Contractors who lay industrial floors, often on upper storeys, still level wet concrete by hand or with ride-on machines too heavy for the deck. They need a battery-driven laser screed on wheels. One person steers it by radio from outside the pour, or it runs its own programme. It drives through the fresh concrete, strikes it to level and compacts the surface behind it, wiping out its own wheel tracks.

The site's rotating laser gives the reference plane, about 1.5 m above the finished floor. The machine reaches the floor by goods hoist, ramp or crane, the crane using a four-leg chain with legs up to 45° from vertical. It works in slurry and rain and is hosed down daily. In a working hour it screeds for a quarter of the time, drives back for an eighth and otherwise waits for concrete. Stop controls are needed on the machine and on the remote.

| Target | Value |
|---|---|
| Yearly volume | 200 |
| Head width | 2 m |
| Layer thickness | 50 to 150 mm |
| Finished level | within 3 mm of the laser plane |
| Output | 300 m² per hour |
| Concrete's drag on the head | up to 1 kN |
| Clearance under the raised head | at least 250 mm |
| Running time per charge, at the duty above | 6 h |
| Mass | at most 450 kg |
| Length and height, in any position | at most 2.5 m each |
| Ramp, head raised | 10°, without tipping or rolling |
| Stop from full speed | within 0.3 m |

**Design reasoning**

### What the pour asks for

Three loads rule the design: 1 kN of drag on the head, the raised head's weight behind the wheels, and the drives' own torque, which tries to lift the nose. At 300 m² per hour, with a quarter of the time spent screeding and passes that overlap by 150 mm, a 1.85 m strip needs 300 / (1.85 × 900 s) = 0.18 m/s. The return in an eighth of the time needs 0.36 m/s.

### The wheels carry, the head only shapes

A two-wheeled machine that leans on its head would be lighter. But if its centre of mass shifts by 30 mm, 360 kg × 9.81 × 0.03 m / 0.79 m puts 134 N more or less on the compacting plate, and the surface follows. So four wheels carry the machine, on 660 mm tyres with a 970 mm track and an 880 mm wheelbase. The tyres span 1,100 mm, well inside the blade, which wipes out both ruts.

The lowest point of chassis and axle, the tip of a kingpin, stands about 210 mm above the slab. That leaves 60 mm for surplus over a 150 mm layer.

### Pulling through wet concrete

I allow 600 N for rolling, so the machine must pull 1,600 N. Each rear wheel has a 750 W servo motor on a 140:1 planetary reducer: 2.39 N m × 140 × 0.9 = 300 N m, or 1,820 N for the pair. The reducer is rated at 330 N m. Top speed is 0.74 m/s.

Driving all four wheels would use the whole weight for grip. It loses on space: reducer and motor are 330 mm long, while the steered wheel's middle swings only 100 mm from its kingpin. At the rear the two drives lie nearly end to end, which sets the 690 mm box.

The hub shaft is 42CrMo4 on two taper roller bearings. Two keys take the torque; counted as one and a half, they bear 86 MPa, and 109 MPa at the peak, where C45 yields above 300. Front hubs and bearing housings are ductile iron, sand-cast round a core, then turned. At 400 of each a year a pattern pays and a die does not.

### A front axle that rocks

A rigid axle would lift a wheel on rough slabs. This one rocks ±6° on a centre pin, so one front wheel can stand 100 mm above the other.

A 2.5 kN electric cylinder turns one knuckle, and a tie rod brings the other. Scrubbing both tyres at standstill, with the machine taken at 410 kg to be safe, needs about 1.1 kN × 0.8 × 0.1 m = 88 N m straight ahead. At one lock the cylinder's lever has shrunk to 58 mm, which still leaves 144 N m. At the other, the tie rod turns the far wheel 2.7 times as fast as the near one, so the need rises to 44 + 2.7 × 44 = 163 N m, against 2.5 kN × 93 mm = 233 N m.

### Keeping the nose down

The centre of mass is estimated at 234 mm or more ahead of the rear axle. At 360 kg that holds the nose down with 826 N m, against 760 N m from both drives at their peak if the wheels stick fast. That spare 66 N m rests on an estimate: the axle loads must be weighed before release, and the peak cut if need be. Six 20 mm steel plates in the nose, 36 kg in all, supply about 350 N m of it. Without them the drives could lift the nose. With the head raised, the centre of mass lies about 530 mm up, and pulling away on a dry slab at full force would still lift it: 2.3 kN × 0.53 m = 1.2 kN m. With the head down, 2.3 kN × 0.45 m = 1.0 kN m would too. So whenever it isn't screeding, the controller must limit the drives to 1.2 kN at the tyres, which lifts with only 1.2 kN × 0.53 m = 0.64 kN m. That limit isn't in the model yet. The 40 kg battery sits over the front axle, also to hold the nose down.

### Raising and tilting the head

The lower frame and an upper link form a parallelogram, so the head stays level as it rises. The upper link is itself a cylinder, which trims the pitch by ±8°.

The head is estimated at 95 kg. At the top of the lift the cylinder needs 932 N × 0.40 m / 0.098 m = 3.8 kN, plus about 0.2 kN for the frame. It gives 6 kN.

Drag loads the pitch cylinder most with the posts fully down: 1 kN × 0.437 m / 0.184 m = 2.4 kN, against 2.5 kN. A head tilted by 8° needs 2.6 kN, but the part of the compacting plate's weight that hangs on the head takes off 265 N × 0.28 m / 0.184 m = 0.4 kN. Both cylinders have self-locking screws and hold without power.

### Two ends on one laser plane

The lift cylinder could do the levelling, but it moves the head at only about 30 mm/s, and both ends together. Instead, each end hangs on its own 40 mm post, driven at 60 mm/s by a ball-screw servo cylinder and guided by its own laser receiver, whose window takes in 1.5 m above the edge. The stroke, 70 mm down and 130 mm up, puts the edge 5 to 205 mm above the slab.

If one end of the blade catches the whole drag, the post there takes 1 kN × 1,520 / 1,040 = 1.46 kN. At its lower bush that gives 1,460 N × 452 mm / 2,960 mm³ = 223 MPa, which ground, chromed C45 tube, yielding at 340 MPa or more, can bear. With the drag shared evenly, weight and bush friction come to under 0.8 kN; each cylinder gives 1.4 kN. If one end catches it all, friction adds about 0.65 kN; the sum, up to 1.45 kN, is just over that rating but well within the 3 kN peak.

When one post is fully up and the other fully down, the pins move 19 mm further apart along the blade. One post is therefore pinned and the other runs in a slot with 22 mm of travel, plus 6 mm at each end for welding scatter.

### Striking off, then compacting

The blade is a folded 2 mm steel channel with a bolted strip of 450 HB wear steel. Both are 2,000 mm long, like the plate; at 1,854 mm they would leave 73 mm on either side compacted but not struck off. The plate behind it hangs on four 150 mm links. Two springs carry all but about 25 N of its 290 N, so it floats and hardly sinks in.

A welded steel plate would need stiffeners and many seams over 2 m. An aluminium extrusion gives a 5 mm sole, 2.5 mm walls and bolt slots in one section. The bridge that carries the vibrator uses the same die, so the machines take about 640 m a year.

The vibrator makes 0.023 kg m × (314 rad/s)² = 2.3 kN. Fed into the middle, that would bend the plate. The bridge leads it in 580 mm either side, near the 550 mm where a free bar has its nodes. Rubber mounts keep the shaking from the posts.

### Frame and skin

At 200 a year, laser-cut and bent S235 with sawn tube needs no tooling. Fork holes are reamed in line after welding, and shims take up the forks' scatter. The walls are 1.5 mm steel; the lids, which people lift off, are 2 mm aluminium. Foam seals close lids, wall foot and drive bay. Keel and bay drain through one-way valves.

### Power, stopping and leads

The battery is 48 V, 90 Ah, or 4.3 kWh. Either stop button, on the nose or the remote, brakes the drives at 1.5 m/s²; after half a second torque and contactors drop out and the spring brakes close. The controller has its own supply and stays awake.

Leads to the lift and the head leave by ten plugs in the rear wall, of seven kinds, so none fits a socket of another kind of circuit. Those to the beam and the plate run along the lift arms, with slack at each pivot.

### Building and servicing

The welded chassis takes its ballast, front axle and steering first. Each wheel drive is built on the bench and slides in from outside through a 130 mm bore, held by four M8 screws; it comes out the same way. Battery, wired mounting plate and shell follow, then lift, beam, blade and plate, and last wheels and lids. The worn plate comes off by eight M10 screws.

### Check against the brief

The model does not yet have two changes that are called for: its front crane eyes are still too low, and the drives' limit of 1.2 kN is missing.

- **Volume, 200 a year:** met; only the extrusion and the castings need tooling.
- **Head width:** met, 2,000 mm for striking off and for compaction.
- **Layer, 50 to 150 mm:** met, with at least 45 mm of stroke left at either end.
- **Level within 3 mm:** to be tested; play in bushes and pins counts against it, and has to be summed before release.
- **Output:** to be tested on a pour. The speeds needed are half of what the drives give, or less.
- **Drag, 1 kN:** met by drives and cylinders. Grip is the weak spot: 1,600 N over 2.6 kN on the rear tyres needs a coefficient of 0.6. To be tested on wet slabs; if the tyres slip, more weight must go over them.
- **Clearance:** met; 312 mm with the posts down and the plate hanging, and still about 260 mm if the head is also tilted back by 8°.
- **Running time:** to be tested. Estimated draws of 900, 350 and 80 W average 320 W, or 1.9 kWh in 6 h. At the rated 1,800 W the 4.3 kWh last 2.4 h.
- **Mass:** specified at 360 kg. A count by assemblies comes nearer 410 kg, only 40 kg under the limit, so not yet shown. To be added up part by part, and weighed.
- **Length and height:** met, at most about 2.23 m and 2.19 m.
- **Goods hoist:** the machine is 2.01 m wide; whether the hoist takes it must be asked of the buyer.
- **Radio or own programme:** radio, controller and heading sensor are drawn; the programme, and how it finds its place, have still to be worked out.
- **Ramp:** to be tested. At rest it should tip only at about 24°, and the brakes hold 1.7 kN against 0.6 kN. Driving up takes the same 0.6 kN, and rolling, out of the 1.2 kN that the controller is to allow.
- **Stopping:** 0.74² / (2 × 1.5) = 0.18 m, before radio delay. To be tested.
- **Crane:** four swivelling eyes, with the hook over the centre of mass. Missed at 45°: the front legs clear the nose lid only within about 30° of vertical, so the front eyes must be raised to the lid's height before release. Their posts' bending, the twist that the legs' backward pull then puts on the rocking pin, and room beside the steered tyres have to be worked out. To be proof-loaded.
- **Slurry and hosing:** to be tested. The fan filters resist splashes only and rely on their hoods. If water gets in, sealed cooling must replace them.

design.py (build123d, millimetres) builds the pieces and their assembly, and ends with product, the parts list, where each made piece names the folder of its shop programs. Its other words: bodies: what moves as one, the first standing still; joins: how the copies of a body hold; joints: a tree, each at 0 in the pose drawn; stops: copies that meet at the end of a range; loops: pins that close a linkage; couples: gears, screws, belts and cables; rolls: how it runs on the floor; springs: their two ends; cables: drawn only; order: each copy with the way it comes from, and how far; show: about six seconds of the product at work; along: threaded on before the wire is fixed; carries: the load of its use; yearly: how many are made in a year; spec: the ratings, loads, sizes and flows of such a product; drives: what moves each axis; tools: tool points with their payload; unit: two parts of one bought reducer or screw. Part 1 of 5:

FILE: design.py
"""Concrete floor leveling robot: a four-wheeled, battery-driven laser screed with a 2 m head.

x runs across, the nose points to -y, the head trails at +y; z = 0 is the slab under the tyres. Left is -x.
"""

import math

from build123d import *


SIDES = (-1, 1)
SKIN, THIN, SHEET, CHASSIS_T, PLATE, LUG, THICK, SLAB = 1.5, 2, 3, 4, 5, 8, 12, 20  # stock thicknesses
CLEAR = {3: 3.4, 4: 4.5, 5: 5.5, 6: 6.6, 8: 9, 10: 11, 12: 13.5}  # clearance holes
CENTRE_HOLE = (3.7, 3.2)  # 60 degrees, across and deep
PITCH = {3: 0.5, 4: 0.7, 5: 0.8, 6: 1, 8: 1.25, 10: 1.5, 12: 1.75}
PLAY, TIGHT, RUBBER_FIT = 0.05, 0.06, 0.5  # off the shaft in running and slip fits; on a bush; on a ribbed rubber rim

# Wheels
TRACK, WHEELBASE, TYRE_D, TYRE_W, TYRE_LUGS = 970, 880, 660, 130, 30
RIM_D, RIM_W, RIM_FLANGE, RIM_WELL = 406, 76, 14, 16  # 3.00 x 16 drop-centre rim
AXLE_Z, FRONT_Y, REAR_Y = TYRE_D / 2, -WHEELBASE / 2, WHEELBASE / 2

# Hubs; their z runs outward from the tyre's middle
HUB_FACE, HUB_FLANGE_D, HUB_FLANGE_T, HUB_PCD, HUB_PILOT = 5, 140, 14, 110, 80  # wheel face 4 x M10 on 110
BEARING_D, BEARING_OD, BEARING_T, CUP_SEAT = 30, 62, 17.25, 61.97  # 30206; its cups sit in P7
SLIP_SEAT, PRESS_SEAT, SPACER_OD = 29.99, 30.016, 37  # g6 under a cone that slides on, m5 under the one that carries a driven wheel
SEAL_D, SEAL_W, SEAL_GAP, SHOULDER_D = 40, 7, 2, 54
NUT_T, NUT_PITCH, RELIEF_D, RELIEF_W = 11, 1.5, 27.6, 3  # M30 x 1.5
FRONT_CONES, FRONT_HUB_END, STUB_END = (-45, 30), 46, 44  # backs of the two cones
REAR_CONES, SHAFT_THREAD_END, SHAFT_END = (-98, -23), -112, -214
SEAT_L, WAIST, UNDERCUT = 19, 0.5, 2  # ground seats, and the relief between and behind them
KEY_D, KEY_W, KEY_L, KEY_DEEP, KEY_AT = 25, 8, 70, 4, -175  # DIN 6885; two keys, counted as one and a half, bear 86 MPa at rated torque and 109 at the peak
FLANGE_SEAT, FLANGE_FIT, COLLAR_D, COLLAR_T, PILOT_TOP, WELD_LAND = 42, 0.04, 48, 3, 13, 6
HOUSING_PILOT, HOUSING_FLANGE_D, HOUSING_PCD, ACCESS_D, REDUCER_D = 4, 176, 158, 20, 130
REDUCER_L, MOTOR_SIDE, MOTOR_L, MOTOR_PCD, MOTOR_FLANGE_T, RATIO = 165, 80, 165, 90, 8, 140

# Body
NOSE_X, NOSE_Y, WAIST_Y = 210, -665, -205
BOX_X, BOX_Y, TAIL_Y = 345, -85, 515
DECK_Z, WALL_TOP, SKIRT_Z, BOX_TOP, NOSE_TOP = 535, 800, 772, 870, 935
BROW_Z, BROW_RUN, LID_GAP, NOSE_LAP = 865, 55, 1, 14
GASKET_W, GASKET_T, GASKET_GAP, TAPE_W, TAPE_T, FILTER_T = 15, 6, 4, 8, 1.5, 8
LID_SCREW_Z, NOSE_SCREW_Y, BOX_SCREW_Y, RIVET_HOLE = 786, (-600, -270), (0, 440), 7
PANEL_HOLE, PANEL_THREAD = 22.3, 22  # 22 mm control-panel hole
SIGNAL_THREAD, SOCKET_PLAY, SOCKET_FLAT = 16, 0.3, 0.8  # M16 x 1.5 of an M12 panel socket
STOP_X, GREEN_X, BLUE_AT, WAIST_LAMP = -105, 138, (180, 745), (35, 745)
BEACON_AT, ANTENNA_AT = (150, -450), (-130, -450)
VENT_AT, VENT_SIZE, FAN_SIDE, FAN_T, FAN_PITCH, FAN_BORE = (320, 592), (170, 100), 80, 25, 71.5, 76
HOOD_STUD_L, HOOD_SCREWS, HOOD_RELIEF = 20, 130, 0.4
ISOLATOR_AT, CHARGE_AT, RELEASE_AT = (40, 715), (150, 715), (275, 715)  # on the right wall
SOCKETS = {"receiver": (270, 650), "grade power": (270, 590), "grade encoder": (215, 590), "cylinder": (215, 650), "head": (215, 710)}  # each side
FOOT_W, FOOT_HOLE, FOOT_GAP, FOOT_SEAL_T = 22, 13, 2, 3
FRONT_FOOT_X, NOSE_FEET_Y, SIDE_FEET_Y, REAR_FEET_X = 100, (-560, -420, -240), (-50, 105, 230), (105, 315)

# Chassis
KEEL_X, KEEL_Z, KNEE_Z, FLARE, CHIN_Z, CHIN_FOOT_Z = 140, 250, 460, 45, 372, 275
UNDER_DECK, KEEL_Y = DECK_Z - CHASSIS_T, NOSE_Y + SKIN
AXLE_BAY_END, GEAR_BAY_Y, BAY_FLANGE, PAN_HOLE, PAN_SCREW_X = -270, 320, 50, 35, (-290, -60, 60, 290)
BAY_X, REAR_BAY_Y = BOX_X - LUG, TAIL_Y - CHASSIS_T
DECK_WINDOWS = [(70, 320, 400), (405, 480, 110)]  # y, width, length; they open into the closed keel and drive bay only
KEEL_GLAND, GLAND_THREAD, DRAIN_HOLE, DRAINS_Y, PAN_GAP, PAN_SEAL_T = (60, 480), 12, 12, (-225, 440), 2, 3
CHIN_DRAIN = 24
WEIGHTS, WEIGHT_X, WEIGHT_Z, WEIGHT_BOLT, WEIGHT_BOLT_L = 6, 134, (381, 527), (100, 490), 150
EYE_Y, EYE_POST_FOOT, FRONT_EYE_X, HOOK_Y = 542, 350, 335, 200  # the crane's hook hangs over HOOK_Y

# Front axle: two bars, one above the other, that rock as one
BAR_W, BAR_H, LOWER_BAR_Z, UPPER_BAR_Z, KINGPIN_X, BAR_END = 60, 40, 242, 396, 385, 32
AXLE_POST_X, CHEEK_X, ROCK_Z, ROCK_BOSS_L, ROCK = 280, 90, 442, 80, 6
PIN_D, BOSS_D, BOSS_L, BUSH_OD, BUSH_L, BUSH_FLANGE = 20, 35, 46, 23, 21.5, 1.5  # every main pivot
FORK_GAP, ROCK_GAP = BOSS_L + 2 * BUSH_FLANGE + 1, ROCK_BOSS_L + 2 * BUSH_FLANGE + 1
BAR_TOP = UPPER_BAR_Z + BAR_H / 2
ROCK_STOP_Z = ROCK_Z - (ROCK_Z - BAR_TOP) / math.cos(math.radians(ROCK)) + KEEL_X * math.tan(math.radians(ROCK))
SPRING_X, SPRING_OD, SPRING_WIRE, SPRING_COILS, SPRING_FREE, SEAT_D, SEAT_H = 245, 50, 5, 8, 148, 38, 24
KNUCKLE_X, KNUCKLE_Y, KNUCKLE_H, KNUCKLE_Z = 50, 60, 104, (LOWER_BAR_Z + UPPER_BAR_Z) / 2
STUB_FLANGE_D, STUB_FLANGE_T, STUB_PILOT_D, STUB_PILOT_L, STUB_HOLES = 84, 10, 30, 6, 44
STUB_FACE = KINGPIN_X + KNUCKLE_X / 2 - TRACK / 2
KINGPIN_GRIP = UPPER_BAR_Z - LOWER_BAR_Z + FORK_GAP
STEER_ARM_Z, STEER_LEAN, STEER_R, TIE_R, STEER_ANCHOR_Y = 318, 12, 95, 135, -335
ACKERMANN, STEER = 27, (35, -24)  # the tie rod's arms lean in; lock of the inner and of the outer wheel
TIE_DROP, TIE_D, TIE_BORE, TIE_TAP, ROD_END_W, ROD_END_REACH, EYE_BOSS_D, EYE_BOSS_H = 15, 20, 10, 28, 16, 35, 24, 22

# Push-rod cylinders
EYE_PIN, EYE_W, EYE_GAP, SHORT_CLOSED, LONG_CLOSED = 12, 28, 30, 255, 400
STEER_CLOSED, STEER_STROKE = 403, 90  # the steering cylinder's limit switches open just beyond each lock
CYLINDER_NECK, CYLINDER_GEAR, CYLINDER_OFFSET, EYE_LUG_H, EYE_LUG_W = 42, 48, 62, 50, 40

# Lift: lower frame and pitch cylinder make a parallelogram
ARM_PIVOT, ARM_L, ARM_SLOPE, ARM_X, ARM_W, ARM_H = (555, 610), 430, -23, 150, 30, 50
ARM_TIES, PIN_ACCESS = (190, 370), 24
LINK_RISE, LIFT_DROP, LIFT_R, LIFT, TILT, PORTAL_SIDE = 200, 120, 300, (-5, 44), 8, 40

# Head
MAST_X, MAST_Y, MAST_D, MAST_TOP = 520, 980, 40, 1725
BEAM_SIDE, BEAM_Z, BEAM_X = 60, 485, 462  # BEAM_Z: its underside
BEAM_VENT = 5
FOOT_PLATE_X, FOOT_PLATE_W = (380, 655), 110
SLEEVE_D, SLEEVE_H, SLEEVE_BORE, SLEEVE_FLANGE_D, SLEEVE_FLANGE_T, SLEEVE_PCD = 60, 265, 42, 96, 14, 78
SPIGOT_D, SPIGOT_L, CAP_D, CAP_L, GUIDE_OD, GUIDE_L, WIPER_OD, WIPER_H = 52, 15, 62, 27, 44, 40, 50, 7
GRADE_X, GRADE_MOTOR, GRADE_TUBE_TOP, GRADE_PIN_Z, GRADE_HOLES, GRADE = 612, 86, 955, 1085, 44, (-70, 130)
CLAMP_Z, CLAMP_SIZE, CLAMP_SLIT, CLAMP_SINK, CLAMP_SCREW, NECK_BOLT = 930, (90, 60, 70), 3, 9, (-33, 18), (32, 18)
DOWEL_D, DOWEL_DROP = 8, 18
POST_D, POST_PIN_Z, POST_END, POST_GAP, POST_RIB_X, ROLL_SLOT = 39.92, 195, 25, 42, 66, 22
SLOT_SPARE = 6  # at each end of the roll slot, for the scatter of the welded beam and blade
RECEIVER_D, RECEIVER_H, RECEIVER_Z, RECEIVER_BASE, KNOB_Z = 104, 215, 1515, 45, 22
SENSOR_X, SENSOR_HOLES = 90, 56
BLADE_X, BLADE_Y, BLADE_DEEP, BLADE_Z, BLADE_TOP, BLADE_TOE = 1000, 900, 150, 90, 245, 65
GRADE_Z = 75  # the finished concrete
STRIP_H, STRIP_BOLT_Z, STRIP_BOLTS, STRIP_BOLT_PITCH, STRIP_LAND = 60, 116, 6, 360, 2
BLADE_END_SCREWS = [(930, 125), (930, 210), (1020, 210)]
TRAY_X, TRAY_Y, TRAY_W, TRAY_H = 997, 1230, 200, 65
TRAY_SOLE, TRAY_WALL, SKI_RUN, SKI_RISE = 5, 2.5, 20, 14
SLOT_PITCH, SLOT_MOUTH, SLOT_W, SLOT_LIP, SLOT_H, SLOT_NUT = 140, 11, 21, 5, 12, (30, 20, 10)  # T-slots for M10
BRIDGE_FEET, BRIDGE_PAD_L, BRIDGE_SCREW_PITCH, BRIDGE_ACCESS = 580, 70, 36, 18
LINK_X, LINK_L, LINK_W, LINK_Z, LINK_PIN, LINK_BUSH, LINK_GAP = 339, 150, 36, (280, 350), 10, 12, 1.5
LINK_STOP, LINK_WINDOW, TORSION_D, TORSION_WALL = 45, 19, 30, 2.5
SPRING_HOOKS, HOOK_OUT, HOOK_SETTINGS = ((1135, 420), (1185, 295)), 20, ((-17, -12), (17, -2))
DAMPER_X, DAMPER_D, DAMPER_H, DAMPER_STUD, BRACKET_W = 300, 40, 30, 15, 166
VIBRATOR_HOLES, VIBRATOR_AXIS, VIBRATOR_FOOT = (70, SLOT_PITCH), 72, 14

# Battery and electrics
BATTERY_SIZE, BATTERY_Y, STRAP_PITCH, STRAP_W, STRAP_SCREW_X, PAD_T, PAD_GAP = (300, 370, 235), -450, 220, 40, 171, 5, 4
PANEL_SIZE, PANEL_Y, PANEL_FEET, BUFFER_D, BUFFER_H = (560, 400), 130, (520, 320), 25, 20
PANEL_Z = DECK_Z + BUFFER_H + PLATE
DRIVE_Y, DRIVE_X, DRIVER_X, DRIVE_HOLES, CONVERTER_X = 240, (-210, -145, 145, 210), -80, 146, 30
RAIL_Y, RAIL_L, RAIL_SCREW_X, RAIL_H = 95, 520, (-250, 0, 250), 7.5  # TS 35 rail
RAIL_X = {"Breakers": -205, "Terminals": -85, "Safety relay": 12, "Controller": 115, "Radio": 214}
FRONT_ROW_Y, CONTACTOR_X, FUSE_X, LOGIC_X, SWITCH_HOLES = -15, (-135, -205), -70, -5, 76
BOARD_PLUGS = {"steering": (-46, -42), "lift": (0, -42), "pitch": (46, -42), "supply": (-58, 41), "enable": (34, 43), "CAN": (58, 43)}
BOARD_X, BOARD_SIZE, BOARD_CORNER, BOARD_HOLES, BOARD_HOLE, BOARD_T, STANDOFF = 120, (160, 100), 3, (150, 90), 3.2, 1.6, 10


def swung(start, length, degrees):
    """The point at that distance and angle from start."""
    return (start[0] + length * math.cos(math.radians(degrees)), start[1] + length * math.sin(math.radians(degrees)))


# Places that follow from the sizes
HEAD_PIVOT = swung(ARM_PIVOT, ARM_L, ARM_SLOPE)
LIFT_FOOT, LIFT_EYE = (TAIL_Y + EYE_LUG_H, ARM_PIVOT[1] - LIFT_DROP), swung(ARM_PIVOT, LIFT_R, ARM_SLOPE)
PITCH_FOOT, PITCH_EYE = [(y, z + LINK_RISE) for y, z in (ARM_PIVOT, HEAD_PIVOT)]
STEER_EYE, TIE_EYE = [swung((KINGPIN_X, FRONT_Y), r, 90 + lean) for r, lean in ((STEER_R, STEER_LEAN), (TIE_R, ACKERMANN))]
STEER_LOCKS = [swung((KINGPIN_X, FRONT_Y), STEER_R, 90 + STEER_LEAN + a) for a in STEER]
STEER_FOOT = (round(STEER_LOCKS[1][0] - STEER_CLOSED - STEER_STROKE), STEER_ANCHOR_Y)
STEER_Z, TIE_Z = STEER_ARM_Z + THICK + EYE_BOSS_H + EYE_GAP / 2, STEER_ARM_Z - TIE_DROP - ROD_END_W / 2
BULKHEAD_Y, PEDESTAL_Y = FRONT_Y - ROCK_GAP / 2 - LUG, FRONT_Y + ROCK_GAP / 2
WAIST_ANGLE = math.degrees(math.atan2(BOX_Y - WAIST_Y, BOX_X - NOSE_X))
LID_OUT, HOOD_DEEP = LID_GAP + THIN, LID_GAP + HOOD_STUD_L + SKIN
EYE_STAND = EYE_BOSS_H + EYE_GAP / 2
TRAY_TOP = GRADE_Z + TRAY_H
BRIDGE_Z = TRAY_TOP + THICK
BRIDGE_TOP = BRIDGE_Z + TRAY_H
BRACKET_Z, LINK_FACE = BRIDGE_TOP + DAMPER_H, LINK_X + PLATE
EYE_AT = (BAY_X - PORTAL_SIDE / 2, EYE_Y)
LINK_Y = TRAY_Y - LINK_L
FLOAT = round(math.degrees(2 * math.asin((LINK_WINDOW - LINK_PIN) / 4 / LINK_STOP)), 2)

UP, DOWN = (Align.CENTER, Align.CENTER, Align.MIN), (Align.CENTER, Align.CENTER, Align.MAX)
CUT = Mode.SUBTRACT


def facing(at, way, x=None):
    """A place at that point with its z along way."""
    return Plane(at, x_dir=x, z_dir=way).location


def half_section(*corners):
    """Half the section of a round piece about z, from corners (diameter, z) or (diameter, z, chamfer)."""
    spots, points = [Vector(c[0] / 2, c[1]) for c in corners], []
    for k, (corner, spot) in enumerate(zip(corners, spots)):
        beside = (spots[k - 1], spots[(k + 1) % len(spots)])
        points += [spot + (other - spot).normalized() * corner[2] for other in beside] if len(corner) > 2 else [spot]
    with BuildSketch(Plane.XZ) as section:
        Polygon(*points, align=None)
    return section.sketch


def outline(*corners, on=Plane.XY):
    """A flat outline from corners (u, v) or (u, v, radius)."""
    with BuildSketch(on) as flat:
        Polygon(*[c[:2] for c in corners], align=None)
        for u, v, radius in (c for c in corners if len(c) > 2):
            fillet(flat.vertices().sort_by_distance((u, v, 0))[0], radius)
    return flat.sketch


def beside(path, gap):
    """The path moved to its left by gap."""
    spots = [Vector(*p) for p in path]
    lefts = [(b - a).normalized().rotate(Axis.Z, 90) for a, b in zip(spots, spots[1:])]
    moved = [p + (m + n) * (gap / (1 + m.dot(n))) for p, m, n in zip(spots, lefts[:1] + lefts, lefts + lefts[-1:])]
    return [(p.X, p.Y) for p in moved]


def folded(path, t, r, on=Plane.XY):
    """The section of a sheet, t thick, that lies to the left of path and is bent with the inside radius r."""
    near, far = list(path), beside(path, t)
    for k, (a, b, c) in enumerate(zip(path, path[1:], path[2:]), 1):
        leftward = (b[0] - a[0]) * (c[1] - b[1]) > (b[1] - a[1]) * (c[0] - b[0])
        near[k], far[k] = (*near[k], r + t * leftward), (*far[k], r + t * (not leftward))
    return outline(*near, *far[::-1], on=on)


def both_ways(half):
    """An outline from its right half."""
    return [*half, *[(-u, *rest) for u, *rest in half[::-1]]]


def ring_of(pcd, start=0):
    """Four places on a bolt circle."""
    return [swung((0, 0), pcd / 2, start + 90 * k) for k in range(4)]


def grid(a, b):
    """Four places at the corners of a rectangle."""
    return [(i * a / 2, j * b / 2) for i in SIDES for j in SIDES]


def box_tube(w, h, length):
    """Cold-formed hollow section along z, about its middle."""
    with BuildPart() as tube:
        with BuildSketch():
            RectangleRounded(w, h, 2 * SHEET)
            RectangleRounded(w - 2 * SHEET, h - 2 * SHEET, SHEET, mode=CUT)
        extrude(amount=length / 2, both=True)
    return tube.part


def flat_piece(corners, t, holes=()):
    """A plate of that outline on z = 0, with through holes (u, v, diameter)."""
    with BuildPart() as plate:
        extrude(outline(*corners), t)
        for u, v, d in holes:
            with Locations((u, v)):
                Hole(d / 2)
    return plate.part


def oblong(a, b, r=2):
    """Corners of a rounded rectangle about the origin."""
    return both_ways([(a / 2, -b / 2, r), (a / 2, b / 2, r)])


# ---------------------------------------------------------------- chassis: one weldment of S235 plate

WALL_PATH = [(NOSE_X, KEEL_Y), (NOSE_X, WAIST_Y), (BOX_X, BOX_Y), (BOX_X, TAIL_Y - SKIN)]
FLARE_RISE = UNDER_DECK - KNEE_Z - THIN * math.sin(math.radians(FLARE))
KEEL_PATH = [(KEEL_X, KEEL_Z), (KEEL_X, KNEE_Z), (KEEL_X + FLARE_RISE * math.tan(math.radians(FLARE)), KNEE_Z + FLARE_RISE)]
(KEEL_IN, _), KNEE_IN, KEEL_TOP_IN = beside(KEEL_PATH, THIN)
CHIN_SLOPE = math.atan2(CHIN_FOOT_Z - CHIN_Z, BULKHEAD_Y - KEEL_Y)
SHELL_PATH = [(0, KEEL_Y), *beside(WALL_PATH, SKIN), (0, TAIL_Y - SKIN)]  # the right half of the shell's inside
_, (NOSE_FOOT_X, FRONT_FOOT_Y), WAIST_FOOT, SHOULDER_FOOT, (SIDE_FOOT_X, REAR_FOOT_Y), _ = beside(SHELL_PATH, FOOT_HOLE)
FOOT_HOLES = [(FRONT_FOOT_X, FRONT_FOOT_Y), *[(NOSE_FOOT_X, y) for y in NOSE_FEET_Y], tuple((a + b) / 2 for a, b in zip(WAIST_FOOT, SHOULDER_FOOT)),
              *[(SIDE_FOOT_X, y) for y in SIDE_FEET_Y], *[(x, REAR_FOOT_Y) for x in REAR_FEET_X]]
FOOT_SCREWS = both_ways(FOOT_HOLES)
WEIGHT_BOLTS = both_ways([WEIGHT_BOLT])
STRAP_SCREWS = [(x, BATTERY_Y + y) for x, y in grid(2 * STRAP_SCREW_X, STRAP_PITCH)]
BUFFERS = [(x, PANEL_Y + y) for x, y in grid(*PANEL_FEET)]


def make_deck():
    """Floor of the body; its two ears take the axle springs."""
    ear = [(NOSE_X, FRONT_Y - 60, 10), (SPRING_X + 35, FRONT_Y - 30, 20), (SPRING_X + 35, FRONT_Y + 30, 20), (NOSE_X, FRONT_Y + 60, 10)]
    with BuildPart() as deck:
        extrude(outline(*both_ways([WALL_PATH[0], *ear, (NOSE_X, WAIST_Y, SKIN), (BOX_X, BOX_Y, 2 * SKIN), (BOX_X, TAIL_Y)])), CHASSIS_T)
        with BuildSketch():
            for y, width, length in DECK_WINDOWS:
                with Locations((0, y)):
                    RectangleRounded(width, length, 25)
        extrude(amount=CHASSIS_T, mode=CUT)
        with Locations(*FOOT_SCREWS, *STRAP_SCREWS):
            Hole(5 / 2)  # M5
        with Locations(*BUFFERS):
            Hole(CLEAR[6] / 2)
    return deck.part


def make_right_keel_side():
    with BuildPart() as side:
        extrude(folded(KEEL_PATH, THIN, THIN, Plane.XZ.offset(-GEAR_BAY_Y)), GEAR_BAY_Y - KEEL_Y)
        bay = BULKHEAD_Y + LUG  # the upper axle bar stops on the roof of this bay
        under = [(KEEL_Y, CHIN_Z), (BULKHEAD_Y, CHIN_FOOT_Z), (bay, CHIN_FOOT_Z), (bay, ROCK_STOP_Z, 6), (AXLE_BAY_END, ROCK_STOP_Z, 20), (AXLE_BAY_END, KEEL_Z)]
        extrude(outline(*under, (KEEL_Y, KEEL_Z), on=Plane.YZ), KEEL_X, mode=CUT)
    return side.part


def make_left_keel_side():
    with BuildPart() as side:
        add(make_right_keel_side())
        mirror(about=Plane.YZ, mode=Mode.REPLACE)
    return side.part


def make_chin_plate():
    length = (BULKHEAD_Y - KEEL_Y) / math.cos(CHIN_SLOPE) + THIN * math.tan(CHIN_SLOPE)
    return flat_piece(both_ways([(KEEL_IN, 0), (KEEL_IN, length)]), THIN, [(0, length, CHIN_DRAIN)])  # the notch in its low edge drains the keel's nose


def make_axle_bulkhead():
    return flat_piece(both_ways([(KEEL_IN, CHIN_FOOT_Z), KNEE_IN, KEEL_TOP_IN]), LUG, [(0, ROCK_Z, PIN_D), *[(*at, CLEAR[12]) for at in WEIGHT_BOLTS]])


def make_counterweight():
    """A stack of these in the keel's nose balances the raised head; the rocking pin draws out through them"""
    corners = both_ways([(WEIGHT_X, z, 10) for z in WEIGHT_Z])
    return flat_piece(corners, SLAB, [(0, ROCK_Z, 32), *[(*at, CLEAR[12]) for at in WEIGHT_BOLTS]])


def make_axle_pedestal():
    return flat_piece(both_ways([(30, ROCK_Z - 30, 20), KNEE_IN, KEEL_TOP_IN]), LUG, [(0, ROCK_Z, PIN_D)])


def make_keel_bulkhead():
    return flat_piece(both_ways([(KEEL_IN, KEEL_Z), KNEE_IN, KEEL_TOP_IN]), THIN, [(*KEEL_GLAND, GLAND_THREAD + 0.3)])


def make_belly_plate():
    return flat_piece(both_ways([(KEEL_IN, 0), (KEEL_IN, GEAR_BAY_Y - AXLE_BAY_END - THIN)]), THIN, [(0, DRAINS_Y[0] - AXLE_BAY_END - THIN, DRAIN_HOLE)])


def make_bay_wall():
    """Front and rear wall of the bay for the wheel drives"""
    with BuildPart() as wall:
        extrude(folded([(0, UNDER_DECK - KEEL_Z), (0, 0), (BAY_FLANGE, 0)], CHASSIS_T, CHASSIS_T, Plane.YZ), BAY_X, both=True)
        with Locations(*[(x, PAN_HOLE) for x in PAN_SCREW_X]):
            Hole(5 / 2)  # M5
    return wall.part


def make_drive_plate():
    """A whole wheel drive slides in through its bore, which centres the reducer; its ear carries an eye post"""
    front, back, low, high = GEAR_BAY_Y - REAR_Y, TAIL_Y - REAR_Y, KEEL_Z - AXLE_Z, UNDER_DECK - AXLE_Z
    ear = EYE_Y + PORTAL_SIDE / 2 + 4 - REAR_Y
    corners = [(front, low), (back, low), (ear, EYE_POST_FOOT - AXLE_Z - 10, 30), (ear, high, 8), (front, high)]
    notch = (LIFT_FOOT[0] - REAR_Y, LIFT_FOOT[1] - AXLE_Z, PIN_ACCESS)  # in the ear, in line with the lift cylinder's fork
    return flat_piece(corners, LUG, [(0, 0, REDUCER_D), notch, *[(u, v, 8) for u, v in ring_of(HOUSING_PCD, 45)]])  # M8


PAN_SCREWS = [(x, y + PAN_HOLE) for y in (GEAR_BAY_Y, REAR_BAY_Y) for x in PAN_SCREW_X]
PAN_CORNERS = both_ways([(BOX_X, GEAR_BAY_Y + 2 * CHASSIS_T, 6), (BOX_X, REAR_BAY_Y + BAY_FLANGE, 6)])


def make_bay_pan():
    return flat_piece(PAN_CORNERS, THIN, [(0, DRAINS_Y[1], DRAIN_HOLE), *[(x, y, CLEAR[5]) for x, y in PAN_SCREWS]])


FOOT_ACCESS = (LIFT_FOOT[0] - ARM_PIVOT[0], LIFT_FOOT[1] - ARM_PIVOT[1], PIN_ACCESS)  # reamer, pin and drift pass straight to the lift cylinder's fork


def make_lift_tower():
    """Inner cheek of an arm's fork, drawn about the arm's pivot; it stands on the bay's flange and carries the portal"""
    wall, foot, deck, top = TAIL_Y - ARM_PIVOT[0], KEEL_Z + CHASSIS_T - ARM_PIVOT[1], UNDER_DECK - ARM_PIVOT[1], LINK_RISE - EYE_LUG_H + 8
    corners = [(wall, foot + 7), (wall + 7, foot), (0, foot), (45, deck - 40, 50), (45, 20, 50), (30, top, 8), (-30, top, 8), (-30, deck + 15), (wall, deck)]
    return flat_piece(corners, LUG, [(0, 0, PIN_D), (0, 75, 36), FOOT_ACCESS, (-4, -200, 36)])


def make_lift_cheek():
    """Outer cheek of an arm's fork"""
    wall, deck = TAIL_Y - ARM_PIVOT[0], UNDER_DECK - ARM_PIVOT[1]
    return flat_piece([(wall, -220), (wall + 20, -220, 5), (36, -140, 40), (30, 30, 28), (-30, 30, 28), (-30, deck + 15), (wall, deck)], LUG, [(0, 0, PIN_D), FOOT_ACCESS])


def make_lift_foot():
    """Two of them fork the lift cylinder's eye, about which they are drawn, and lead its 6 kN into deck and flange"""
    wall, foot, deck = TAIL_Y - LIFT_FOOT[0], KEEL_Z + CHASSIS_T - LIFT_FOOT[1], UNDER_DECK - LIFT_FOOT[1]
    corners = [(wall, foot + 7), (wall + 7, foot), (wall + 20, foot), (wall + 30, -70, 40), (17, -17, 15), (17, 17, 15), (wall, deck + 3)]
    return flat_piece(corners, LUG, [(0, 0, EYE_PIN)])


def make_portal_tube():
    return box_tube(PORTAL_SIDE, PORTAL_SIDE, 2 * (ARM_X - FORK_GAP / 2 - LUG))


def make_cylinder_lug():
    """Two of them make the fork for a cylinder's eye"""
    return flat_piece(both_ways([(EYE_LUG_W / 2, -EYE_LUG_H), (16, 17, 15)]), LUG, [(0, 0, EYE_PIN)])


EYE_POST_L = BOX_TOP - SLAB - EYE_POST_FOOT


def make_eye_post():
    """Stands behind the shell, welded along a drive plate. A sling at 45 degrees bends it with 100 MPa"""
    return box_tube(PORTAL_SIDE, PORTAL_SIDE, EYE_POST_L)


def make_eye_plate():
    return flat_piece(oblong(PORTAL_SIDE, PORTAL_SIDE, 2 * SHEET), SLAB, [(0, 0, 12)])  # M12


# ---------------------------------------------------------------- pivots


def boss(length):
    with BuildPart() as ring:
        revolve(half_section((BUSH_OD, -length / 2, 0.5), (BOSS_D - 0.2, -length / 2, 1), (BOSS_D - 0.2, length / 2, 1), (BUSH_OD, length / 2, 0.5)), Axis.Z)
    return ring.part


def make_pivot_boss():
    return boss(BOSS_L)


def make_rocking_boss():
    return boss(ROCK_BOSS_L)


CIRCLIP = {20: (19, 1.3, 1.2), 12: (11.5, 1.1, 1)}  # DIN 471: groove diameter, groove width, ring thickness
PIN_TIP, PIN_HEAD_T, PIN_HEAD_OVER, PIN_SEAT_L, PIN_SEAT_OVER = 5, 5, 8, 6.5, 0.02
SHIM_T = 1.5  # for a fork of nominal width; welded forks stray by 1.1, and get the shim from 0.3 to 2.5 that suits
PIN_FLOAT = SHIM_T + 0.3


def centred(end, inward):
    """Corners of the centre hole in an end face."""
    return [(CENTRE_HOLE[0], end), (0, end + inward * CENTRE_HOLE[1])]


def headed_pin(d, grip, knurled=False):
    """The head bears on z = 0; a shim and a circlip sit beyond the grip. A knurled seat under the head keeps the pin from turning in the near cheek; a drift takes it out."""
    groove, width, _ = CIRCLIP[d]
    clip, shank = -grip - PIN_FLOAT, d - PLAY
    neck = [(d + PIN_SEAT_OVER, 0), (d + PIN_SEAT_OVER, -PIN_SEAT_L), (shank, -PIN_SEAT_L - 1)] if knurled else [(shank, 0)]
    with BuildPart() as pin:
        revolve(half_section((0, PIN_HEAD_T), (d + PIN_HEAD_OVER, PIN_HEAD_T, 1), (d + PIN_HEAD_OVER, 0), *neck, (shank, clip), (groove, clip), (groove, clip - width),
                             (shank, clip - width), (shank, clip - PIN_TIP, 1), *centred(clip - PIN_TIP, 1)), Axis.Z)
    return pin.part


PIVOT_GRIP, ROCK_GRIP, EYE_GRIP = [gap + 2 * LUG for gap in (FORK_GAP, ROCK_GAP, EYE_GAP)]
NECK_GRIP, POST_GRIP, STEER_GRIP = CLAMP_SIZE[1] + 2 * PLATE, POST_GAP + 2 * LUG, THICK + EYE_BOSS_H + EYE_GAP


def make_pivot_pin():
    return headed_pin(PIN_D, PIVOT_GRIP, knurled=True)


def make_post_pin():
    return headed_pin(PIN_D, POST_GRIP)


def make_steering_pin():
    return headed_pin(EYE_PIN, STEER_GRIP, knurled=True)


def make_rocking_pin():
    return headed_pin(PIN_D, ROCK_GRIP, knurled=True)


def make_kingpin():
    return headed_pin(PIN_D, KINGPIN_GRIP)


def make_cylinder_pin():
    return headed_pin(EYE_PIN, EYE_GRIP, knurled=True)


# ---------------------------------------------------------------- front axle and steering


def make_axle_bar():
    with BuildPart() as bar:
        add(box_tube(BAR_W, BAR_H, 2 * (KINGPIN_X + BAR_END)))
        with Locations(*[facing((0, 0, s * KINGPIN_X), (0, 1, 0)) for s in SIDES]):
            Hole(BOSS_D / 2)
    return bar.part


def make_axle_post():
    return box_tube(PORTAL_SIDE, PORTAL_SIDE, UPPER_BAR_Z - LOWER_BAR_Z - BAR_H)


def make_axle_cheek():
    """Ties the two bars together and holds the rocking boss, about which it is drawn"""
    corners = both_ways([(CHEEK_X, LOWER_BAR_Z - 8 - ROCK_Z, 8), (CHEEK_X, UPPER_BAR_Z + 8 - ROCK_Z, 8), (22, 32, 20)])
    return flat_piece(corners, PLATE, [(0, 0, BOSS_D), (0, KNUCKLE_Z - ROCK_Z - 25, 56)])


def make_anchor_plate():
    """Two of them fork the steering cylinder's eye"""
    root = FRONT_Y + BAR_W / 2 + PLATE - STEER_FOOT[1]
    return flat_piece([(3, root), (70, root), (18, root + 35, 20), (18, 18, 16), (-18, 18, 16), (-18, root + 30, 20)], LUG, [(0, 0, EYE_PIN)])


def make_eye_boss():
    """Welded on the right steering arm, and reamed with it: the long hole carries the overhung pin"""
    with BuildPart() as ring:
        revolve(half_section((EYE_PIN, 0), (EYE_BOSS_D, 0, 0.5), (EYE_BOSS_D, EYE_BOSS_H, 1), (EYE_PIN, EYE_BOSS_H)), Axis.Z)
    return ring.part


def make_spring_seat():
    """Centres an axle spring; two more on the upper bar are the nuts of the front lifting eyes"""
    with BuildPart() as seat:
        revolve(half_section((12, 0), (SEAT_D, 0, 0.5), (SEAT_D, SEAT_H, 3), (12, SEAT_H)), Axis.Z)  # M12
    return seat.part


def make_axle_spring():
    with BuildPart() as spring:
        Cylinder(SPRING_OD / 2, UNDER_DECK - BAR_TOP, align=UP)
        Hole(SPRING_OD / 2 - SPRING_WIRE)
    return spring.part


STUB_TAP, LOCK_SCREW_Z = 18, 10


def make_knuckle():
    """About the kingpin, at the height of the wheel's axis; the stub axle bolts to its +x face"""
    with BuildPart() as block:
        with Locations((0, 0, KNUCKLE_Z - AXLE_Z)):
            Box(KNUCKLE_X, KNUCKLE_Y, KNUCKLE_H)
        with Locations((0, 0, KNUCKLE_Z - AXLE_Z + KNUCKLE_H / 2)):
            CounterSinkHole(PIN_D / 2, PIN_D / 2 + 0.5, counter_sink_angle=90)
        with Locations(Plane.YZ.offset(KNUCKLE_X / 2)):
            Hole(STUB_PILOT_D / 2, STUB_PILOT_L + 1)
            Cone(STUB_PILOT_D / 2, STUB_PILOT_D / 2 + 0.5, 0.5, align=DOWN, mode=CUT)
            with Locations(*grid(STUB_HOLES, STUB_HOLES)):
                Hole(8 / 2, STUB_TAP)  # M8
                Hole(6.8 / 2, STUB_TAP + 2.3)
        with Locations(facing((-KNUCKLE_X / 2, 0, -LOCK_SCREW_Z), (-1, 0, 0))):
            Hole(8 / 2, KNUCKLE_X / 2)  # M8 set screw on the kingpin
    return block.part


def make_steering_arm():
    """Drawn about the right kingpin; turned over for the left one"""
    eye, tie = [(x - KINGPIN_X, y - FRONT_Y) for x, y in (STEER_EYE, TIE_EYE)]
    root = KNUCKLE_Y / 2
    corners = [(-KNUCKLE_X / 2 + 3, root), (KNUCKLE_X / 2 - 6, root), (eye[0] + 19, eye[1] + 16, 18), (tie[0] - 4, tie[1] + 25, 16), (tie[0] - 26, tie[1] + 5, 16)]
    return flat_piece(corners, THICK, [(*eye, EYE_PIN), (*tie, EYE_PIN)])  # reamed for the steering pin and the rod end's bolt


TIE_L = 2 * (TIE_EYE[0] - ROD_END_REACH)


def make_tie_rod():
    """Hollow bar, tapped M12 at both ends; toe is set in half turns of a rod end"""
    with BuildPart() as rod:
        revolve(half_section((TIE_BORE, -TIE_L / 2), (TIE_D, -TIE_L / 2, 1), (TIE_D, TIE_L / 2, 1), (TIE_BORE, TIE_L / 2)), Axis.Z)
        with Locations(*[facing((0, 0, s * TIE_L / 2), (0, 0, s)) for s in SIDES]):
            Hole(12 / 2, TIE_TAP)
            Hole(10.3 / 2, TIE_TAP + 6)
    return rod.part


# ---------------------------------------------------------------- hubs

FLANGE_BACK = HUB_FACE - HUB_FLANGE_T
FRONT_HUB_START = FRONT_CONES[0] - SEAL_GAP - SEAL_W
HOUSING_FACE, HOUSING_END = BOX_X - TRACK / 2, REAR_CONES[1] + SEAL_GAP + SEAL_W


def waist(start, end, first, last):
    """Corners of the relief between two bearing seats of these diameters."""
    way = math.copysign(1, end - start)
    return [(first, start + way * SEAT_L), (BEARING_D - WAIST, start + way * (SEAT_L + 1)), (BEARING_D - WAIST, end - way * (SEAT_L + 1)), (last, end - way * SEAT_L)]


def spindle(shoulder, nut, tip, seat):
    """Corners from a shoulder over two bearing seats to the end of the thread M30 x 1.5; the cone next to the nut always slides."""
    way = math.copysign(1, nut - shoulder)
    undercut, relief = shoulder + way * UNDERCUT, (nut - way * RELIEF_W / 2, nut + way * RELIEF_W / 2)
    return [(SEAL_D, shoulder, 1), (BEARING_D - WAIST, shoulder), (BEARING_D - WAIST, undercut), (seat, undercut), *waist(shoulder, nut, seat, SLIP_SEAT), (SLIP_SEAT, relief[0]),
            (RELIEF_D, relief[0]), (RELIEF_D, relief[1]), (BEARING_D, relief[1]), (BEARING_D, tip, 1.2)]


def make_stub_axle():
    pilot, flange = STUB_PILOT_D - PLAY, STUB_FACE + STUB_FLANGE_T
    with BuildPart() as stub:
        revolve(half_section((0, STUB_FACE - STUB_PILOT_L), (pilot, STUB_FACE - STUB_PILOT_L, 1), (pilot, STUB_FACE), (STUB_FLANGE_D, STUB_FACE, 0.5), (STUB_FLANGE_D, flange, 1),
                             (SEAL_D, flange, 1), *spindle(*FRONT_CONES, STUB_END, SLIP_SEAT), *centred(STUB_END, -1)), Axis.Z)
        with Locations(*grid(STUB_HOLES, STUB_HOLES)):
            Hole(CLEAR[8] / 2)
    return stub.part


def make_front_hub():
    inner, outer = FRONT_CONES[0] + BEARING_T, FRONT_CONES[1] - BEARING_T  # shoulders of the cups
    body = HUB_PILOT - 0.2
    with BuildPart() as hub:
        revolve(half_section((CUP_SEAT, FRONT_HUB_START, 1), (body, FRONT_HUB_START, 1), (body, FLANGE_BACK, 1), (HUB_FLANGE_D, FLANGE_BACK, 1), (HUB_FLANGE_D, HUB_FACE, 1), (body, HUB_FACE),
                             (body, FRONT_HUB_END, 2), (CUP_SEAT, FRONT_HUB_END, 1), (CUP_SEAT, outer), (SHOULDER_D, outer), (SHOULDER_D, inner), (CUP_SEAT, inner)), Axis.Z)
        with Locations(*ring_of(HUB_PCD)):
            Hole(10 / 2)  # M10
    return hub.part


def make_bearing_housing():
    """Carries the reducer in its recess and on its inner screws; the outer ones hold the whole drive to the chassis"""
    inner, outer = REAR_CONES[0] + BEARING_T, REAR_CONES[1] - BEARING_T  # shoulders of the cups
    recess, flange, room = HOUSING_FACE + HOUSING_PILOT + 1, HOUSING_FACE + HUB_FLANGE_T, BEARING_OD + 2
    with BuildPart() as housing:
        revolve(half_section((HUB_PILOT, HOUSING_FACE, 0.5), (HOUSING_FLANGE_D, HOUSING_FACE, 1), (HOUSING_FLANGE_D, flange, 1), (HUB_PILOT, flange, 3), (HUB_PILOT, HOUSING_END, 2),
                             (CUP_SEAT, HOUSING_END, 1), (CUP_SEAT, outer), (SHOULDER_D, outer), (SHOULDER_D, inner), (CUP_SEAT, inner), (CUP_SEAT, REAR_CONES[0]),
                             (room, REAR_CONES[0] - 3), (room, recess), (HUB_PILOT, recess)), Axis.Z)
        with Locations(*ring_of(HUB_PCD, 45)):
            Hole(CLEAR[10] / 2)
        with Locations(*ring_of(HOUSING_PCD, 45)):
            Hole(CLEAR[8] / 2)
    return housing.part


def make_bearing_spacer():
    """Ground to give its pair of bearings 0.05 of end play, so that the nut is drawn home on it"""
    length = FRONT_CONES[1] - FRONT_CONES[0] - 2 * TAPER_ROLLER_BEARING_B
    with BuildPart() as spacer:
        revolve(half_section((BEARING_D + 0.2, 0, 0.5), (SPACER_OD, 0, 0.5), (SPACER_OD, length, 0.5), (BEARING_D + 0.2, length, 0.5)), Axis.Z)
    return spacer.part


def make_drive_shaft():
    keyed, seat, tip, collar = KEY_D - PLAY / 2, FLANGE_SEAT + FLANGE_FIT, PILOT_TOP + WELD_LAND, FLANGE_BACK - COLLAR_T
    with BuildPart() as shaft:
        revolve(half_section((0, tip), (seat, tip, 1), (seat, FLANGE_BACK), (COLLAR_D, FLANGE_BACK), (COLLAR_D, collar), (SEAL_D, collar),
                             *spindle(*REAR_CONES[::-1], SHAFT_THREAD_END, PRESS_SEAT), (keyed, SHAFT_THREAD_END), (keyed, SHAFT_END, 1), *centred(SHAFT_END, 1)), Axis.Z)
        for s in SIDES:
            with BuildSketch(Plane.YZ.offset(s * (KEY_D / 2 - KEY_DEEP))):
                with Locations((0, KEY_AT)):
                    SlotOverall(KEY_L, KEY_W, rotation=90)
            extrude(amount=s * KEY_DEEP, mode=CUT)
    return shaft.part


def make_wheel_flange():
    """Pressed against the drive shaft's collar and welded round its end"""
    pilot = HUB_PILOT - 0.2
    with BuildPart() as flange:
        revolve(half_section((FLANGE_SEAT, FLANGE_BACK, 1), (HUB_FLANGE_D, FLANGE_BACK, 1), (HUB_FLANGE_D, HUB_FACE, 1), (pilot, HUB_FACE), (pilot, PILOT_TOP, 2), (FLANGE_SEAT, PILOT_TOP, 1)), Axis.Z)
        with Locations(*ring_of(HUB_PCD)):
            Hole(10 / 2)  # M10
        with Locations(*ring_of(HUB_PCD, 45)):
            Hole(ACCESS_D / 2)  # the driver reaches the housing's inner screws through these
    return flange.part


# ---------------------------------------------------------------- body: welded steel walls under two aluminium lids

WAIST_LAMP_AT = swung((NOSE_X, WAIST_Y), WAIST_LAMP[0], WAIST_ANGLE)
WAIST_WAY = swung((0, 0), 1, WAIST_ANGLE - 90)
FAN_HOLES = grid(FAN_PITCH, FAN_PITCH)


def make_front_panel():
    corners = both_ways([(KEEL_X, CHIN_Z, 2), (KEEL_X, KNEE_Z, 3), (NOSE_X, UNDER_DECK, 3), (NOSE_X, WALL_TOP)])
    return flat_piece(corners, SKIN, [(*BLUE_AT, PANEL_HOLE)])


def side_wall(s):
    with BuildPart() as wall:
        extrude(folded(WALL_PATH, SKIN, SKIN, Plane.XY.offset(DECK_Z)), WALL_TOP - DECK_Z)
        with Locations(*[facing((x, y, LID_SCREW_Z), (1, 0, 0)) for x, ys in ((NOSE_X, NOSE_SCREW_Y), (BOX_X, BOX_SCREW_Y)) for y in ys]):
            Hole(RIVET_HOLE / 2, SKIN)
        with Locations(Plane.YZ.offset(BOX_X)):
            with Locations(VENT_AT):
                Hole(FAN_BORE / 2, SKIN)
                with Locations(*FAN_HOLES):
                    Hole(CLEAR[4] / 2, SKIN)
                with GridLocations(HOOD_SCREWS, 0, 2, 1):
                    Hole(RIVET_HOLE / 2, SKIN)
            if s > 0:
                with Locations(ISOLATOR_AT, CHARGE_AT, RELEASE_AT):
                    Hole(PANEL_HOLE / 2, SKIN)
        if s < 0:
            with Locations(facing((*WAIST_LAMP_AT, WAIST_LAMP[1]), (*WAIST_WAY, 0))):
                Hole(PANEL_HOLE / 2, SKIN + 1)
            mirror(about=Plane.YZ, mode=Mode.REPLACE)
    return wall.part


def make_left_wall():
    return side_wall(-1)


def make_right_wall():
    return side_wall(1)


# The socket that each of the head's leads takes, on the left and on the right: no plug fits the socket of another kind of circuit
CONNECTORS = {"receiver": ("receiver", "receiver"), "grade power": ("grade", "grade"), "grade encoder": ("encoder", "encoder"), "cylinder": ("pitch", "lift"), "head": ("vibrator", "sensor")}
SIGNAL_KINDS = ("receiver", "encoder", "sensor")
BULKHEAD = [(CONNECTORS[name][s > 0], s * x, z) for s in SIDES for name, (x, z) in SOCKETS.items()]


def make_rear_wall():
    """The bulkhead for the head's plugs; a flat in each hole keeps its socket from turning"""
    with BuildPart() as wall:
        with BuildSketch():
            add(outline(*both_ways([(BOX_X, DECK_Z), (BOX_X, WALL_TOP)])))
            for kind, x, z in BULKHEAD:
                r = ((SIGNAL_THREAD if kind in SIGNAL_KINDS else PANEL_THREAD) + SOCKET_PLAY) / 2
                with Locations((x, z)):
                    Circle(r, mode=CUT)
                with Locations((x, z - r)):
                    Rectangle(2 * r, 2 * SOCKET_FLAT)
        extrude(amount=SKIN)
    return wall.part


def foot_corners():
    """The right half of a strip along the shell's inside: its outer and its inner edge."""
    outer, inner = SHELL_PATH, beside(SHELL_PATH, FOOT_W)
    return [*outer[:2], (*outer[2], 2 * SKIN), (*outer[3], SKIN), *outer[4:]], [inner[0], *[(*p, 5) for p in inner[1:-1]], inner[-1]]


def make_wall_foot():
    """Two of them, one turned over, make the flange that is seam-welded into the shell's foot. The walls stand on the deck, and so set how far it squeezes its seal"""
    outer, inner = foot_corners()
    return flat_piece([*outer, *inner[::-1]], THIN, [(x, y, CLEAR[5]) for x, y in FOOT_HOLES])


def make_vent_cover():
    """A hood over the filter, open only below; its face lies on z = 0."""
    bend = 2 * SKIN
    half, high = VENT_SIZE[0] / 2 - bend, VENT_SIZE[1] / 2
    face = both_ways([(half, -high), (half, high - bend)])
    with BuildPart() as hood:
        extrude(outline(*face), -SKIN)
        for a, b in zip(face, face[1:]):
            run = Vector(*b) - Vector(*a)
            with BuildSketch(Plane(Vector(*b) - run.normalized() * HOOD_RELIEF, x_dir=run.rotate(Axis.Z, -90), z_dir=-run)):
                with Locations((0, -bend)):
                    Circle(bend)
                    Circle(SKIN, mode=CUT)
                    Rectangle(bend, bend, align=Align.MIN, mode=Mode.INTERSECT)
                    with Locations((SKIN, 0)):
                        Rectangle(SKIN, HOOD_DEEP - bend, align=(Align.MIN, Align.MAX))
            extrude(amount=run.length - 2 * HOOD_RELIEF)
        with GridLocations(HOOD_SCREWS, 0, 2, 1):
            Hole(CLEAR[5] / 2)
    return hood.part


NOSE_FRONT, NOSE_BACK, NOSE_BACK_Z = NOSE_Y - LID_OUT, WAIST_Y + NOSE_LAP, BOX_TOP + GASKET_GAP
NOSE_PATH = [(NOSE_BACK, NOSE_BACK_Z), (NOSE_BACK, NOSE_TOP), (NOSE_FRONT + BROW_RUN, NOSE_TOP), (NOSE_FRONT, BROW_Z), (NOSE_FRONT, SKIRT_Z)]
NOSE_R = 4


def on_brow(x):
    return facing((x, NOSE_FRONT + BROW_RUN / 2, (BROW_Z + NOSE_TOP) / 2), (0, BROW_Z - NOSE_TOP, BROW_RUN), (1, 0, 0))


def make_nose_lid():
    with BuildPart() as lid:
        extrude(folded(NOSE_PATH, THIN, NOSE_R, Plane.YZ), NOSE_X + LID_GAP, both=True)
        with Locations(on_brow(STOP_X), on_brow(GREEN_X), Pos(*BEACON_AT, NOSE_TOP), Pos(*ANTENNA_AT, NOSE_TOP)):
            Hole(PANEL_HOLE / 2, THIN + 1)
    return lid.part


def make_nose_cheek():
    step, lap = WAIST_Y - THIN, WAIST_Y + SKIN  # over the wall, it laps behind the rear lid's skirt
    corners = [NOSE_PATH[0], *[(*p, NOSE_R + THIN) for p in NOSE_PATH[1:-1]], NOSE_PATH[-1], (step, SKIRT_Z, 2), (step, WALL_TOP), (lap, WALL_TOP + 4), (lap, NOSE_BACK_Z, 1)]
    return flat_piece(corners, THIN, [(y, LID_SCREW_Z, CLEAR[5]) for y in NOSE_SCREW_Y])


CHEEK_PATH = beside([swung(WALL_PATH[1], 4.5, WAIST_ANGLE), WALL_PATH[2], (BOX_X, TAIL_Y + LID_OUT)], -LID_OUT)


def make_rear_lid():
    """Top and tail of the rear cover; its two cheeks are seam-welded on."""
    waist, shoulder, tail = beside(CHEEK_PATH, THIN)
    with BuildPart() as lid:
        extrude(folded([(tail[1], SKIRT_Z), (tail[1], BOX_TOP), (waist[1], BOX_TOP)], THIN, THIN, Plane.YZ), tail[0], both=True)
        extrude(outline(*both_ways([waist, (*shoulder, THIN), tail]), on=Plane.XY.offset(SKIRT_Z)), BOX_TOP - SKIRT_Z, mode=Mode.INTERSECT)
    return lid.part


def make_right_lid_cheek():
    with BuildPart() as cheek:
        extrude(folded(CHEEK_PATH, THIN, THIN, Plane.XY.offset(SKIRT_Z)), BOX_TOP - SKIRT_Z)
        fillet(cheek.edges().filter_by(Axis.X).group_by(Axis.Y)[-1].sort_by(Axis.Z)[-1], 2 * THIN)
        with Locations(*[facing((0, y, LID_SCREW_Z), (1, 0, 0)) for y in BOX_SCREW_Y]):
            Hole(CLEAR[5] / 2)
    return cheek.part


def make_left_lid_cheek():
    with BuildPart() as cheek:
        add(make_right_lid_cheek())
        mirror(about=Plane.YZ, mode=Mode.REPLACE)
    return cheek.part


# ---------------------------------------------------------------- battery and electrics

BATTERY_Z = DECK_Z + SKIN
DRIVE_SCREWS = [(x, DRIVE_Y + s * DRIVE_HOLES / 2) for x in (*DRIVE_X, DRIVER_X, CONVERTER_X) for s in SIDES]

SWITCH_SCREWS = [(x, FRONT_ROW_Y + s * SWITCH_HOLES / 2) for x in (*CONTACTOR_X, FUSE_X, LOGIC_X) for s in SIDES]
RAIL_SCREWS = [(x, RAIL_Y) for x in RAIL_SCREW_X]
BOARD_POSTS = [(BOARD_X + x, FRONT_ROW_Y + y) for x, y in grid(*BOARD_HOLES)]


def make_battery_tray():
    half = BATTERY_SIZE[1] / 2 + 2 * SKIN + 0.5
    with BuildPart() as tray:
        extrude(folded([(-half, 30), (-half, 0), (half, 0), (half, 30)], SKIN, SKIN, Plane.YZ), STRAP_SCREW_X + 12, both=True)
        with Locations(*grid(2 * STRAP_SCREW_X, STRAP_PITCH)):
            Hole(CLEAR[5] / 2)
    return tray.part


def make_battery_strap():
    leg, top, toe = BATTERY_SIZE[0] / 2 + SHEET + 0.5, BATTERY_SIZE[2] + PAD_GAP, STRAP_SCREW_X + 11
    with BuildPart() as strap:
        extrude(folded([(-toe, 0), (-leg, 0), (-leg, top), (leg, top), (leg, 0), (toe, 0)], SHEET, SHEET, Plane.XZ), STRAP_W / 2, both=True)
        with Locations(*[(s * STRAP_SCREW_X, 0) for s in SIDES]):
            Hole(CLEAR[5] / 2)
    return strap.part


def make_mounting_plate():
    taps = [(x, y - PANEL_Y, d) for spots, d in ((DRIVE_SCREWS + SWITCH_SCREWS + RAIL_SCREWS, 4), (BOARD_POSTS, 3)) for x, y in spots]  # M4, M3
    return flat_piece(oblong(*PANEL_SIZE, 8), PLATE, [*taps, *[(x, y, CLEAR[6]) for x, y in grid(*PANEL_FEET)]])


def make_cylinder_board():
    """Three fused H-bridges with current limits and position inputs, on CAN."""
    return flat_piece(oblong(*BOARD_SIZE, BOARD_CORNER), BOARD_T, [(x, y, BOARD_HOLE) for x, y in grid(*BOARD_HOLES)])


# ---------------------------------------------------------------- lift frame and cross beam


def make_lift_arm():
    with BuildPart() as arm:
        add(box_tube(ARM_W, ARM_H, ARM_L + ARM_H))
        with Locations(*[facing((0, 0, s * ARM_L / 2), (1, 0, 0)) for s in SIDES]):
            Hole(BOSS_D / 2)
        with Locations(facing((0, 0, LIFT_R - ARM_L / 2), (1, 0, 0))):
            Hole(PIN_ACCESS / 2)  # in line with the lift rod's pin
    return arm.part


def make_lift_tube():
    return box_tube(ARM_H, ARM_H, 2 * ARM_X - ARM_W)


def make_cross_beam():
    with BuildPart() as beam:
        add(box_tube(BEAM_SIDE, BEAM_SIDE, 2 * BEAM_X))
        with Locations(facing((0, -BEAM_SIDE / 2, 0), (0, -1, 0))):
            Hole(BEAM_VENT / 2, 2 * SHEET)  # vents and drains the closed tube from below
    return beam.part


def make_beam_end_plate():
    """Welded all round on each end of the cross beam; it keeps the section square over the foot plate"""
    return flat_piece(oblong(BEAM_SIDE, BEAM_SIDE, 2 * SHEET), SHEET)


def make_beam_lug():
    """Drawn about the arm's pin"""
    front, top = MAST_Y - BEAM_SIDE / 2 - HEAD_PIVOT[0], BEAM_Z - HEAD_PIVOT[1]
    return flat_piece([(-22, -24, 20), (24, -24, 20), (front + BEAM_SIDE - 4, top), (front + 4, top), (-22, 14, 20)], LUG, [(0, 0, PIN_D)])


def make_head_tower():
    """Drawn about the pitch cylinder's pin"""
    front, foot = MAST_Y - BEAM_SIDE / 2 - PITCH_EYE[0], BEAM_Z + BEAM_SIDE - PITCH_EYE[1]
    return flat_piece([(front + 4, foot), (front + BEAM_SIDE - 4, foot), (14, 17, 15), (-17, 17, 15)], LUG, [(0, 0, EYE_PIN)])


def make_sensor_pad():
    return flat_piece(oblong(SENSOR_HOLES + 20, 40, 4), LUG, [(s * SENSOR_HOLES / 2, 0, 5) for s in SIDES])  # M5
